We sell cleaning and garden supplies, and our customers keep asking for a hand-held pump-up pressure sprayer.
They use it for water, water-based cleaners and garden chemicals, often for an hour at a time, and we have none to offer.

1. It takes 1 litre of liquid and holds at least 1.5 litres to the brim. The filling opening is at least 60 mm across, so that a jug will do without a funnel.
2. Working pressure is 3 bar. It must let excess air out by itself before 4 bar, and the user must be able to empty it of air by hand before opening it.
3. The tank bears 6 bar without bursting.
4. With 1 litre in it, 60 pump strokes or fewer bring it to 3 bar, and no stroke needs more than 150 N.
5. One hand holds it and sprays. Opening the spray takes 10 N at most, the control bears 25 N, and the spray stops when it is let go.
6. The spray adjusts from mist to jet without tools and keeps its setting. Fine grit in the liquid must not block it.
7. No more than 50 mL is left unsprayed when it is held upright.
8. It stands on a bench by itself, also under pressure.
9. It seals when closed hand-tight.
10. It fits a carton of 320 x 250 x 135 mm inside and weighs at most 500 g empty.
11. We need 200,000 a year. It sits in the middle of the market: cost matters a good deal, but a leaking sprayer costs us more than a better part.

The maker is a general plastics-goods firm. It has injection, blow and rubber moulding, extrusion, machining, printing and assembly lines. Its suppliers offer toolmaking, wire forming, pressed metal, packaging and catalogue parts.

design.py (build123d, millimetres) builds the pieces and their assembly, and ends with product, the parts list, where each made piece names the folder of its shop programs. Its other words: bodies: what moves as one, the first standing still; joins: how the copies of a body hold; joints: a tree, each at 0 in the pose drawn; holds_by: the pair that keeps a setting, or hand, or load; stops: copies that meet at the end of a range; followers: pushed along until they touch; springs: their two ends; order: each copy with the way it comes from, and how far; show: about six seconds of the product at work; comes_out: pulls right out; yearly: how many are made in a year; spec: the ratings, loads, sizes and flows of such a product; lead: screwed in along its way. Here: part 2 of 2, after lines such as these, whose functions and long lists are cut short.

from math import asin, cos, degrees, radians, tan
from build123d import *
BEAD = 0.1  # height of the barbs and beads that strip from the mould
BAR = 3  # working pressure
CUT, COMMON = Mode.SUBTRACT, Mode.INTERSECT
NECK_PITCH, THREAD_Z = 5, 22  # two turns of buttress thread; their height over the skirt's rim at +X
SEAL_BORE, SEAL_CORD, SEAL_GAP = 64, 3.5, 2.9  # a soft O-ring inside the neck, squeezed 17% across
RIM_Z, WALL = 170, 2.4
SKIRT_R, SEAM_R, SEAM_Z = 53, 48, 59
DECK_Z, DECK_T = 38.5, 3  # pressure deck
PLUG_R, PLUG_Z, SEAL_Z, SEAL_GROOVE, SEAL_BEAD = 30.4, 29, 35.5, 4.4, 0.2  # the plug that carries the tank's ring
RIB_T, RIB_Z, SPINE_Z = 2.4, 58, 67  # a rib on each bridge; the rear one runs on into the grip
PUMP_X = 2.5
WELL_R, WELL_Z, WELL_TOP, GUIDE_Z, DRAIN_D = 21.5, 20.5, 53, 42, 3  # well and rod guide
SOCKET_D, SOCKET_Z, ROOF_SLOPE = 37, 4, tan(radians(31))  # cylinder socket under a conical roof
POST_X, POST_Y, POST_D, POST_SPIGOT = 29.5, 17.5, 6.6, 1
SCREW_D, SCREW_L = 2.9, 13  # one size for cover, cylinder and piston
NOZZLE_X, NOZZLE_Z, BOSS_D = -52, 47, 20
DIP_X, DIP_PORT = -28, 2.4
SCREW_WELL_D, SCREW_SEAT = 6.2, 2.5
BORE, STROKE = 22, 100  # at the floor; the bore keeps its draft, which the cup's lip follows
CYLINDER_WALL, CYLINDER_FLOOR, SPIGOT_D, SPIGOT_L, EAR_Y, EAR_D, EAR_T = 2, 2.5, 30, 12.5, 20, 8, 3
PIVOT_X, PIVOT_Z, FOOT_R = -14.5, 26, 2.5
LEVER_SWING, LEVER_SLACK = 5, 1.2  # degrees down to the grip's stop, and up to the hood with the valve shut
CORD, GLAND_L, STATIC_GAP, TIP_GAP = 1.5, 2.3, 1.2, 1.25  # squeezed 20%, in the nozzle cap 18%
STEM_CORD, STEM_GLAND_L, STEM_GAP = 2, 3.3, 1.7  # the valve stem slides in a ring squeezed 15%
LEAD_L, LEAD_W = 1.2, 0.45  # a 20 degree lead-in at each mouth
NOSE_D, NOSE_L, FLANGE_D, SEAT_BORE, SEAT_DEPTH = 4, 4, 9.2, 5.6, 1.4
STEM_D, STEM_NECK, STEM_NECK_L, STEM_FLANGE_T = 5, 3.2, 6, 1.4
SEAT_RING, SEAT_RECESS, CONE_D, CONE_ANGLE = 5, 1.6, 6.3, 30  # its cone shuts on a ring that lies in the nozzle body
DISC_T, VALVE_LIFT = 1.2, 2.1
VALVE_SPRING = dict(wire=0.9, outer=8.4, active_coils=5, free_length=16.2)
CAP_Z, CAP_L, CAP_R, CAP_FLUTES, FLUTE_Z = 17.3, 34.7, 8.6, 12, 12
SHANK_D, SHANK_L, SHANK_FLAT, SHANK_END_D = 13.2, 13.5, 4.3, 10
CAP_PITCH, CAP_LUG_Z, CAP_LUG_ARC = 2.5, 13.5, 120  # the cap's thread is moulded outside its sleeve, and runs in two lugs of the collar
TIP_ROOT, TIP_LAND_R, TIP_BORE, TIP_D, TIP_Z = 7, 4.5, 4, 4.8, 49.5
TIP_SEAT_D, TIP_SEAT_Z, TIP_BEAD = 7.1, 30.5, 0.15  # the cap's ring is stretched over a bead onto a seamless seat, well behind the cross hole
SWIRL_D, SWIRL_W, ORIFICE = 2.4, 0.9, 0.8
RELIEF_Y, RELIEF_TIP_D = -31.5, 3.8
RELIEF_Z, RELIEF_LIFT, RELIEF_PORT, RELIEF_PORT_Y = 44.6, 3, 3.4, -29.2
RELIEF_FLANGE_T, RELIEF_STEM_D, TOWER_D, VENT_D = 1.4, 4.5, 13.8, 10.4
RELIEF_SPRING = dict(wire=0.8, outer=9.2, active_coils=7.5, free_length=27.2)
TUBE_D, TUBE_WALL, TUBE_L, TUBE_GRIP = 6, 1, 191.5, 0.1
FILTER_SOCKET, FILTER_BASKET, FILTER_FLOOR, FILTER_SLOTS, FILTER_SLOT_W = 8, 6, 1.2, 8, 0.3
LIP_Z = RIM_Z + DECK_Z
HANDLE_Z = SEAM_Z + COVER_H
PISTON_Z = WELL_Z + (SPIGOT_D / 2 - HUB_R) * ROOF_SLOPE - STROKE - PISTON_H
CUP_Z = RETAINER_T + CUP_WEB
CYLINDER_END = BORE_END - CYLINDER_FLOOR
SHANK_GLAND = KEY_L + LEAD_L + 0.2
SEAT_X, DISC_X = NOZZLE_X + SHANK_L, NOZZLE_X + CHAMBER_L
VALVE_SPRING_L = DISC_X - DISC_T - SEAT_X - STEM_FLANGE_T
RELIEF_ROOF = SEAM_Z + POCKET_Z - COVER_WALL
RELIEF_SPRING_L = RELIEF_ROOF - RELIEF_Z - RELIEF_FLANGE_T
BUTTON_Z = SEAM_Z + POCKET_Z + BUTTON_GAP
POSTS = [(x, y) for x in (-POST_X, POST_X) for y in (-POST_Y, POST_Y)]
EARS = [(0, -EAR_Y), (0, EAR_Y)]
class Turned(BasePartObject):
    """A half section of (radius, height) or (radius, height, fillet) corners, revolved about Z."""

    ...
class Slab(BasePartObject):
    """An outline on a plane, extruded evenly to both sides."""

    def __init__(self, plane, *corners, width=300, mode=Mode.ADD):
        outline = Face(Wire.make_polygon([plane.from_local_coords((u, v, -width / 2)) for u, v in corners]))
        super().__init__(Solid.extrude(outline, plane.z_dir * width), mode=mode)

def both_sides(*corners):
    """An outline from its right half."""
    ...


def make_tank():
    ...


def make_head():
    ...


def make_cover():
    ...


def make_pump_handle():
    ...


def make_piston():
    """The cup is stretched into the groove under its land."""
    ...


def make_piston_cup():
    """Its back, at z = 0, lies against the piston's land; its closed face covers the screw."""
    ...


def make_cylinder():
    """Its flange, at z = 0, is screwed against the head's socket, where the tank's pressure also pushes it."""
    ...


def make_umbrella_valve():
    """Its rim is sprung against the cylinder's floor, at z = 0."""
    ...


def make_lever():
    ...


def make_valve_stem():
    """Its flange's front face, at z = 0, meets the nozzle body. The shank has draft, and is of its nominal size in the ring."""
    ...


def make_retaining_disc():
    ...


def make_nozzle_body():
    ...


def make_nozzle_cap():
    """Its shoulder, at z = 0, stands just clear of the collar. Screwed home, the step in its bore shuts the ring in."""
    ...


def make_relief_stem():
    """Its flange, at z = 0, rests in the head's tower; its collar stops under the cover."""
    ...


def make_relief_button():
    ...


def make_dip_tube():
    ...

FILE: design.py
def make_filter():
    """The tube's end stands on the ledge at z = 0."""
    r, grip = TUBE_D / 2, (TUBE_D - TUBE_GRIP) / 2
    with BuildPart() as strainer:
        Turned((0, -FILTER_BASKET), (r, -FILTER_BASKET), (r + 0.2, -1.3), (r + 1.3, -0.5), (r + 1.5, FILTER_SOCKET), (r + 0.2, FILTER_SOCKET),
               (grip - BEAD, 4.2), (grip, 4), (grip, 0), (r - 0.7, 0), (r - 0.9, FILTER_FLOOR - FILTER_BASKET), (0, FILTER_FLOOR - FILTER_BASKET))
        with PolarLocations(r, FILTER_SLOTS):
            Slab(Plane.YZ, *both_sides((FILTER_SLOT_W / 2 + 0.05, -FILTER_BASKET), (FILTER_SLOT_W / 2, -1.5)), width=r, mode=CUT)
    return strainer.part


def make_spring(outer, wire, length):
    """The room that a coil spring takes at its fitted length."""
    with BuildPart() as spring:
        Turned((outer / 2 - wire, 0), (outer / 2, 0), (outer / 2, length), (outer / 2 - wire, length))
    return spring.part


def make_valve_spring():
    return make_spring(VALVE_SPRING["outer"], VALVE_SPRING["wire"], VALVE_SPRING_L)


def make_relief_spring():
    return make_spring(RELIEF_SPRING["outer"], RELIEF_SPRING["wire"], RELIEF_SPRING_L)


def make_o_ring(bore, cord=CORD):
    with BuildPart() as ring:
        Torus((bore + cord) / 2, cord / 2)
    return ring.part


def make_screw():
    """Pan-head thread-forming screw."""
    d, length = SCREW_D, SCREW_L
    with BuildPart() as screw:
        Turned((0, -length), (0.1 * d, -length), (d / 2, 0.8 * d - length), (d / 2, 0), (0.95 * d, 0), (0.95 * d, 0.48 * d), (0.63 * d, 0.83 * d), (0, 0.83 * d))
    return screw.part


def on_head(x=0, y=0, z=0):
    return Location((x, y, RIM_Z + z))


def on_nozzle(x):
    """On the valve's axis, pointing forward."""
    return Location((x, 0, RIM_Z + NOZZLE_Z), (0, -90, 0))


def place(location):
    return list(location.position)

if __name__ == "__main__":
    screw = make_screw()
    assembly = Compound(children=[
        Location() * make_tank(),  # Tank-1
        on_head() * make_head(),  # Head-1
        on_head(z=SEAL_Z - SEAL_CORD / 2) * make_o_ring(SEAL_BORE, SEAL_CORD),  # Tank ring-1
        on_head(z=SEAM_Z) * make_cover(),  # Cover-1
        *[on_head(x, y, SEAM_Z + POST_SPIGOT + SCREW_SEAT) * screw for x, y in POSTS],  # Cover screw
        on_head(PUMP_X, 0, HANDLE_Z) * make_pump_handle(),  # Pump handle-1
        on_head(PUMP_X, 0, PISTON_Z) * make_piston(),  # Piston-1
        on_head(PUMP_X, 0, PISTON_Z + CUP_Z) * make_piston_cup(),  # Piston cup-1
        on_head(PUMP_X, 0, PISTON_Z + CUP_Z) * Rot(180, 0, 0) * screw,  # Piston screw-1
        on_head(PUMP_X, 0, SOCKET_Z) * make_cylinder(),  # Cylinder-1
        on_head(PUMP_X, 0, SOCKET_Z + LEAD_L + GLAND_L / 2) * make_o_ring(SPIGOT_D),  # Cylinder ring-1
        *[on_head(x, y, SOCKET_Z - EAR_T) * Rot(180, 0, 0) * screw for x, y in EARS],  # Cylinder screw
        on_head(PUMP_X, 0, SOCKET_Z + CYLINDER_END) * make_umbrella_valve(),  # Umbrella valve-1
        on_head(PIVOT_X, 0, PIVOT_Z) * make_lever(),  # Lever-1
        on_nozzle(SEAT_X) * make_valve_stem(),  # Valve stem-1
        on_nozzle(SEAT_X - SEAT_RECESS + CORD / 2) * make_o_ring(SEAT_RING),  # Seat ring-1
        on_nozzle(DISC_X - DISC_T) * make_valve_spring(),  # Valve spring-1
        on_nozzle(DISC_X) * make_retaining_disc(),  # Retaining disc-1
        on_nozzle(DISC_X + STEM_GLAND_L - STEM_CORD / 2) * make_o_ring(STEM_D, STEM_CORD),  # Stem ring-1
        on_nozzle(NOZZLE_X) * Rot(0, 0, 90) * make_nozzle_body(),  # Nozzle body-1
        on_nozzle(NOZZLE_X + SHANK_GLAND + GLAND_L / 2) * make_o_ring(SHANK_END_D),  # Nozzle ring-1
        on_nozzle(NOZZLE_X - TIP_SEAT_Z - CORD / 2) * make_o_ring(TIP_ROOT),  # Cap ring-1
        on_nozzle(NOZZLE_X - CAP_Z) * Rot(0, 0, 90) * make_nozzle_cap(),  # Nozzle cap-1
        on_head(0, RELIEF_Y, RELIEF_Z) * make_relief_stem(),  # Relief stem-1
        on_head(0, RELIEF_Y, RELIEF_Z - CORD / 2) * make_o_ring(NOSE_D),  # Relief ring-1
        on_head(0, RELIEF_Y, RELIEF_Z + RELIEF_FLANGE_T) * make_relief_spring(),  # Relief spring-1
        on_head(0, RELIEF_Y, BUTTON_Z) * make_relief_button(),  # Relief button-1
        on_head(DIP_X, 0, DECK_Z - TUBE_L) * make_dip_tube(),  # Dip tube-1
        on_head(DIP_X, 0, DECK_Z - TUBE_L) * make_filter(),  # Filter-1
    ])

BLACK, WHITE, NATURAL = "#161618 plastic", "#f4f4f6 plastic", "#dfe2e2 plastic"
UP, DOWN, FORWARD = [0, 0, 1], [0, 0, -1], [-1, 0, 0]


def made(folder, material="PP", finish=BLACK, **more):
    return {"folder": folder, "material": material, "finish": finish, **more}


def o_ring(bore, cord=CORD, grade=""):
    return {"bought": f"ORING {bore}x{cord}", "material": "rubber NBR" + grade, "finish": "black rubber"}


SCREW = {"bought": f"TAPPING {SCREW_D}x{SCREW_L}", "material": "stainless steel 304", "finish": "stainless steel"}
COVER_SCREWS = [f"Cover screw-{k + 1}" for k in range(len(POSTS))]
CYLINDER_SCREWS = [f"Cylinder screw-{k + 1}" for k in range(len(EARS))]

product = {
    "name": "Hand-held pump-up pressure sprayer, 1.5 L",
    "yearly": 200000,
    "pieces": {
        "Tank": made("tank", "HDPE", WHITE),
        "Head": made("head"),
        "Cover": made("cover"),
        "Pump handle": made("pump_handle", "PA6-GF30"),
        "Piston": made("piston"),
        "Piston cup": made("piston_cup", "rubber NBR", "black rubber"),
        "Cylinder": made("cylinder"),
        "Lever": made("lever"),
        "Valve stem": made("valve_stem", "acetal (POM)", WHITE),
        "Retaining disc": made("retaining_disc", finish=WHITE),
        "Nozzle body": made("nozzle_body"),
        "Nozzle cap": made("nozzle_cap", finish=NATURAL),
        "Relief stem": made("relief_stem", "acetal (POM)"),
        "Relief button": made("relief_button", finish=NATURAL),
        "Dip tube": made("dip_tube", "LDPE", NATURAL, flexible=True),
        "Filter": made("filter", finish=WHITE),
        "Umbrella valve": made("umbrella_valve", "rubber NBR", "black rubber"),
        "Valve spring": made("valve_spring", "stainless steel 304", "stainless steel"),
        "Relief spring": made("relief_spring", "stainless steel 304", "stainless steel"),
        "Tank ring": o_ring(SEAL_BORE, SEAL_CORD, ", 50 Shore A"),  # greased, like all the rings
        "Cylinder ring": o_ring(SPIGOT_D),
        "Seat ring": o_ring(SEAT_RING),
        "Relief ring": o_ring(NOSE_D),
        "Stem ring": o_ring(STEM_D, STEM_CORD),
        "Nozzle ring": o_ring(SHANK_END_D),
        "Cap ring": o_ring(TIP_ROOT),
        "Cover screw": SCREW,
        "Cylinder screw": SCREW,
        "Piston screw": SCREW,
    },
    "bodies": {
        "tank": ["Tank-1"],
        "head": ["Head-1", "Tank ring-1", "Cover-1", *COVER_SCREWS, "Cylinder-1", "Cylinder ring-1", *CYLINDER_SCREWS,
                 "Umbrella valve-1", "Valve spring-1", "Retaining disc-1", "Stem ring-1", "Nozzle body-1", "Nozzle ring-1", "Cap ring-1",
                 "Seat ring-1", "Relief spring-1", "Dip tube-1", "Filter-1"],
        "plunger": ["Pump handle-1", "Piston-1", "Piston cup-1", "Piston screw-1"],
        "lever": ["Lever-1"],
        "stem": ["Valve stem-1"],
        "cap": ["Nozzle cap-1"],
        "relief": ["Relief stem-1", "Relief ring-1", "Relief button-1"],
    },
    "joins": [
        ["Relief button-1", "Relief stem-1", "snap"],
        ["Umbrella valve-1", "Cylinder-1", "snap"],
        ["Piston cup-1", "Piston-1", "snap"],
        ["Tank ring-1", "Head-1", "snap"],  # stretched 2%, behind the plug's bead
        ["Dip tube-1", "Head-1", "press"],  # into a barb
        ["Filter-1", "Dip tube-1", "press"],  # into a barb
    ],
    "joints": [
        {"name": "closure", "type": "screw", "on": "tank", "moves": "head", "at": [0, 0, LIP_Z], "axis": UP, "pitch": NECK_PITCH,
         "range": [0, 720], "comes_out": True, "holds_by": ["Tank ring-1", "Tank-1"]},  # in use the tank is turned under the head
        {"name": "pump", "type": "slide", "on": "head", "moves": "plunger", "at": place(on_head(PUMP_X, 0, WELL_Z)), "axis": UP,
         "range": [0, STROKE], "holds_by": ["Piston cup-1", "Cylinder-1"]},
        {"name": "lever", "type": "hinge", "on": "head", "moves": "lever", "at": place(on_head(PIVOT_X, 0, PIVOT_Z)), "axis": [0, 1, 0],
         "range": [-LEVER_SLACK, LEVER_SWING], "holds_by": "hand"},  # the valve spring lifts it back to 0
        {"name": "valve", "type": "slide", "on": "head", "moves": "stem", "at": place(on_nozzle(DISC_X)), "axis": [1, 0, 0], "range": [0, VALVE_LIFT]},
        {"name": "nozzle", "type": "screw", "on": "head", "moves": "cap", "at": place(on_nozzle(NOZZLE_X - CAP_Z)), "axis": FORWARD,
         "pitch": CAP_PITCH, "range": [0, 1440], "comes_out": True, "holds_by": ["Cap ring-1", "Nozzle cap-1"]},
        {"name": "relief", "type": "slide", "on": "head", "moves": "relief", "at": place(on_head(0, RELIEF_Y, RELIEF_Z)), "axis": UP,
         "range": [0, RELIEF_LIFT]},
    ],
    "stops": [
        {"joint": "closure", "at": 0, "between": ["Head-1", "Tank-1"]},
        {"joint": "pump", "at": 0, "between": ["Pump handle-1", "Cover-1"]},
        {"joint": "pump", "at": STROKE, "between": ["Piston-1", "Head-1"]},
        {"joint": "lever", "at": -LEVER_SLACK, "between": ["Lever-1", "Cover-1"]},
        {"joint": "lever", "at": LEVER_SWING, "between": ["Lever-1", "Head-1"]},
        {"joint": "valve", "at": 0, "between": ["Valve stem-1", "Nozzle body-1"]},
        {"joint": "nozzle", "at": 0, "between": ["Nozzle cap-1", "Nozzle body-1"]},
        {"joint": "relief", "at": 0, "between": ["Relief stem-1", "Head-1"]},
        {"joint": "relief", "at": RELIEF_LIFT, "between": ["Relief stem-1", "Cover-1"]},
    ],
    "followers": [{"joint": "valve", "between": ["Valve stem-1", "Lever-1"], "toward": -1}],
    "springs": [
        {"copy": "Valve spring-1", "from": ["head", place(on_nozzle(DISC_X - DISC_T))], "to": ["stem", place(on_nozzle(SEAT_X + STEM_FLANGE_T))]},
        {"copy": "Relief spring-1", "from": ["relief", place(on_head(0, RELIEF_Y, RELIEF_Z + RELIEF_FLANGE_T))], "to": ["head", place(on_head(0, RELIEF_Y, RELIEF_ROOF))]},
    ],
    "order": [
        {"group": "nozzle", "steps": [
            {"put": ["Nozzle body-1"]},
            {"put": ["Nozzle ring-1", "Seat ring-1"], "from": [1, 0, 0], "travel": 15},
            {"put": ["Cap ring-1"], "from": FORWARD, "travel": 20}]},
        {"group": "relief", "steps": [{"put": ["Relief stem-1"]}, {"put": ["Relief ring-1"], "from": DOWN, "travel": 10}]},
        {"group": "cylinder", "steps": [
            {"put": ["Cylinder-1"]},
            {"put": ["Umbrella valve-1"], "from": DOWN, "travel": 10},
            {"put": ["Cylinder ring-1"], "from": UP, "travel": 15}]},
        {"group": "head", "steps": [
            {"put": ["Head-1"]},
            {"put": ["Stem ring-1"], "from": FORWARD, "travel": 35},
            {"put": ["Retaining disc-1"], "from": FORWARD, "travel": 35},
            {"put": ["Valve spring-1"], "from": FORWARD, "travel": 35},
            {"put": ["Valve stem-1"], "from": FORWARD, "travel": 50},
            {"put": ["@nozzle"], "from": FORWARD, "travel": 25},
            {"put": ["Lever-1"], "from": UP, "travel": 60},
            {"put": ["@relief"], "from": UP, "travel": 30},
            {"put": ["Relief spring-1"], "from": UP, "travel": 35},
            {"put": ["Cover-1"], "from": UP, "travel": 30},
            {"put": COVER_SCREWS, "from": UP, "travel": 35},
            {"put": ["Nozzle cap-1"], "path": [[-4 * CAP_PITCH, 0, 0], [-40, 0, 0]], "lead": CAP_PITCH, "at": place(on_nozzle(NOZZLE_X))},
            {"put": ["Relief button-1"], "from": UP, "travel": 25},
            {"put": ["Pump handle-1"], "from": UP, "travel": 175},
            {"put": ["Piston-1"], "from": DOWN, "travel": 20},
            {"put": ["Piston screw-1"], "from": DOWN, "travel": 25},
            {"put": ["Piston cup-1"], "from": DOWN, "travel": 10},
            {"put": ["@cylinder"], "from": DOWN, "travel": 125},
            {"put": CYLINDER_SCREWS, "from": DOWN, "travel": 20},
            {"put": ["Tank ring-1"], "from": DOWN, "travel": 150},
            {"put": ["Dip tube-1"], "from": DOWN, "travel": 45},
            {"put": ["Filter-1"], "from": DOWN, "travel": 15}]},
        {"put": ["Tank-1"]},
        {"put": ["@head"], "path": [[0, 0, 2 * NECK_PITCH], [0, 0, 200]], "lead": NECK_PITCH, "at": [0, 0, LIP_Z]},
    ],
    "show": [
        *2 * [{"move": {"pump": STROKE}, "seconds": 0.7}, {"move": {"pump": 0}, "seconds": 0.7}],
        {"move": {"lever": LEVER_SWING}, "seconds": 0.6},
        {"move": {"nozzle": 360}, "seconds": 1.2},
        {"move": {"lever": 0}, "seconds": 0.5},
        {"move": {"relief": RELIEF_LIFT}, "seconds": 0.5},
        {"move": {"relief": 0}, "seconds": 0.4},
    ],
    "spec": {
        "size": [221, 120, 287],
        "grams": 500,  # it weighs about 495
        "work": [{"drive": "lever", "by": "finger", "out": "valve", "travel": 1.8, "newtons": 4}],
        "loads": [{"in": "Tank-1", "bar": BAR}, {"joint": "pump", "newtons": 150}, {"joint": "lever", "newtons": 25}],
        "flows": [
            {"of": "water", "bar": BAR, "in": place(on_head(DIP_X, 0, DECK_Z - TUBE_L - 2)), "out": place(on_nozzle(NOZZLE_X - CAP_Z - CAP_L + 0.5)),
             "open": {"lever": LEVER_SWING, "valve": VALVE_LIFT - 0.1}, "shut": {"lever": 0, "valve": 0}, "bore": ORIFICE},
            {"of": "air", "bar": BAR, "in": place(on_head(0, RELIEF_PORT_Y, DECK_Z)), "out": place(on_head(0, RELIEF_Y - 4.4, RIB_Z - 1)),
             "open": {"relief": RELIEF_LIFT}, "shut": {"relief": 0}}],
    },
}
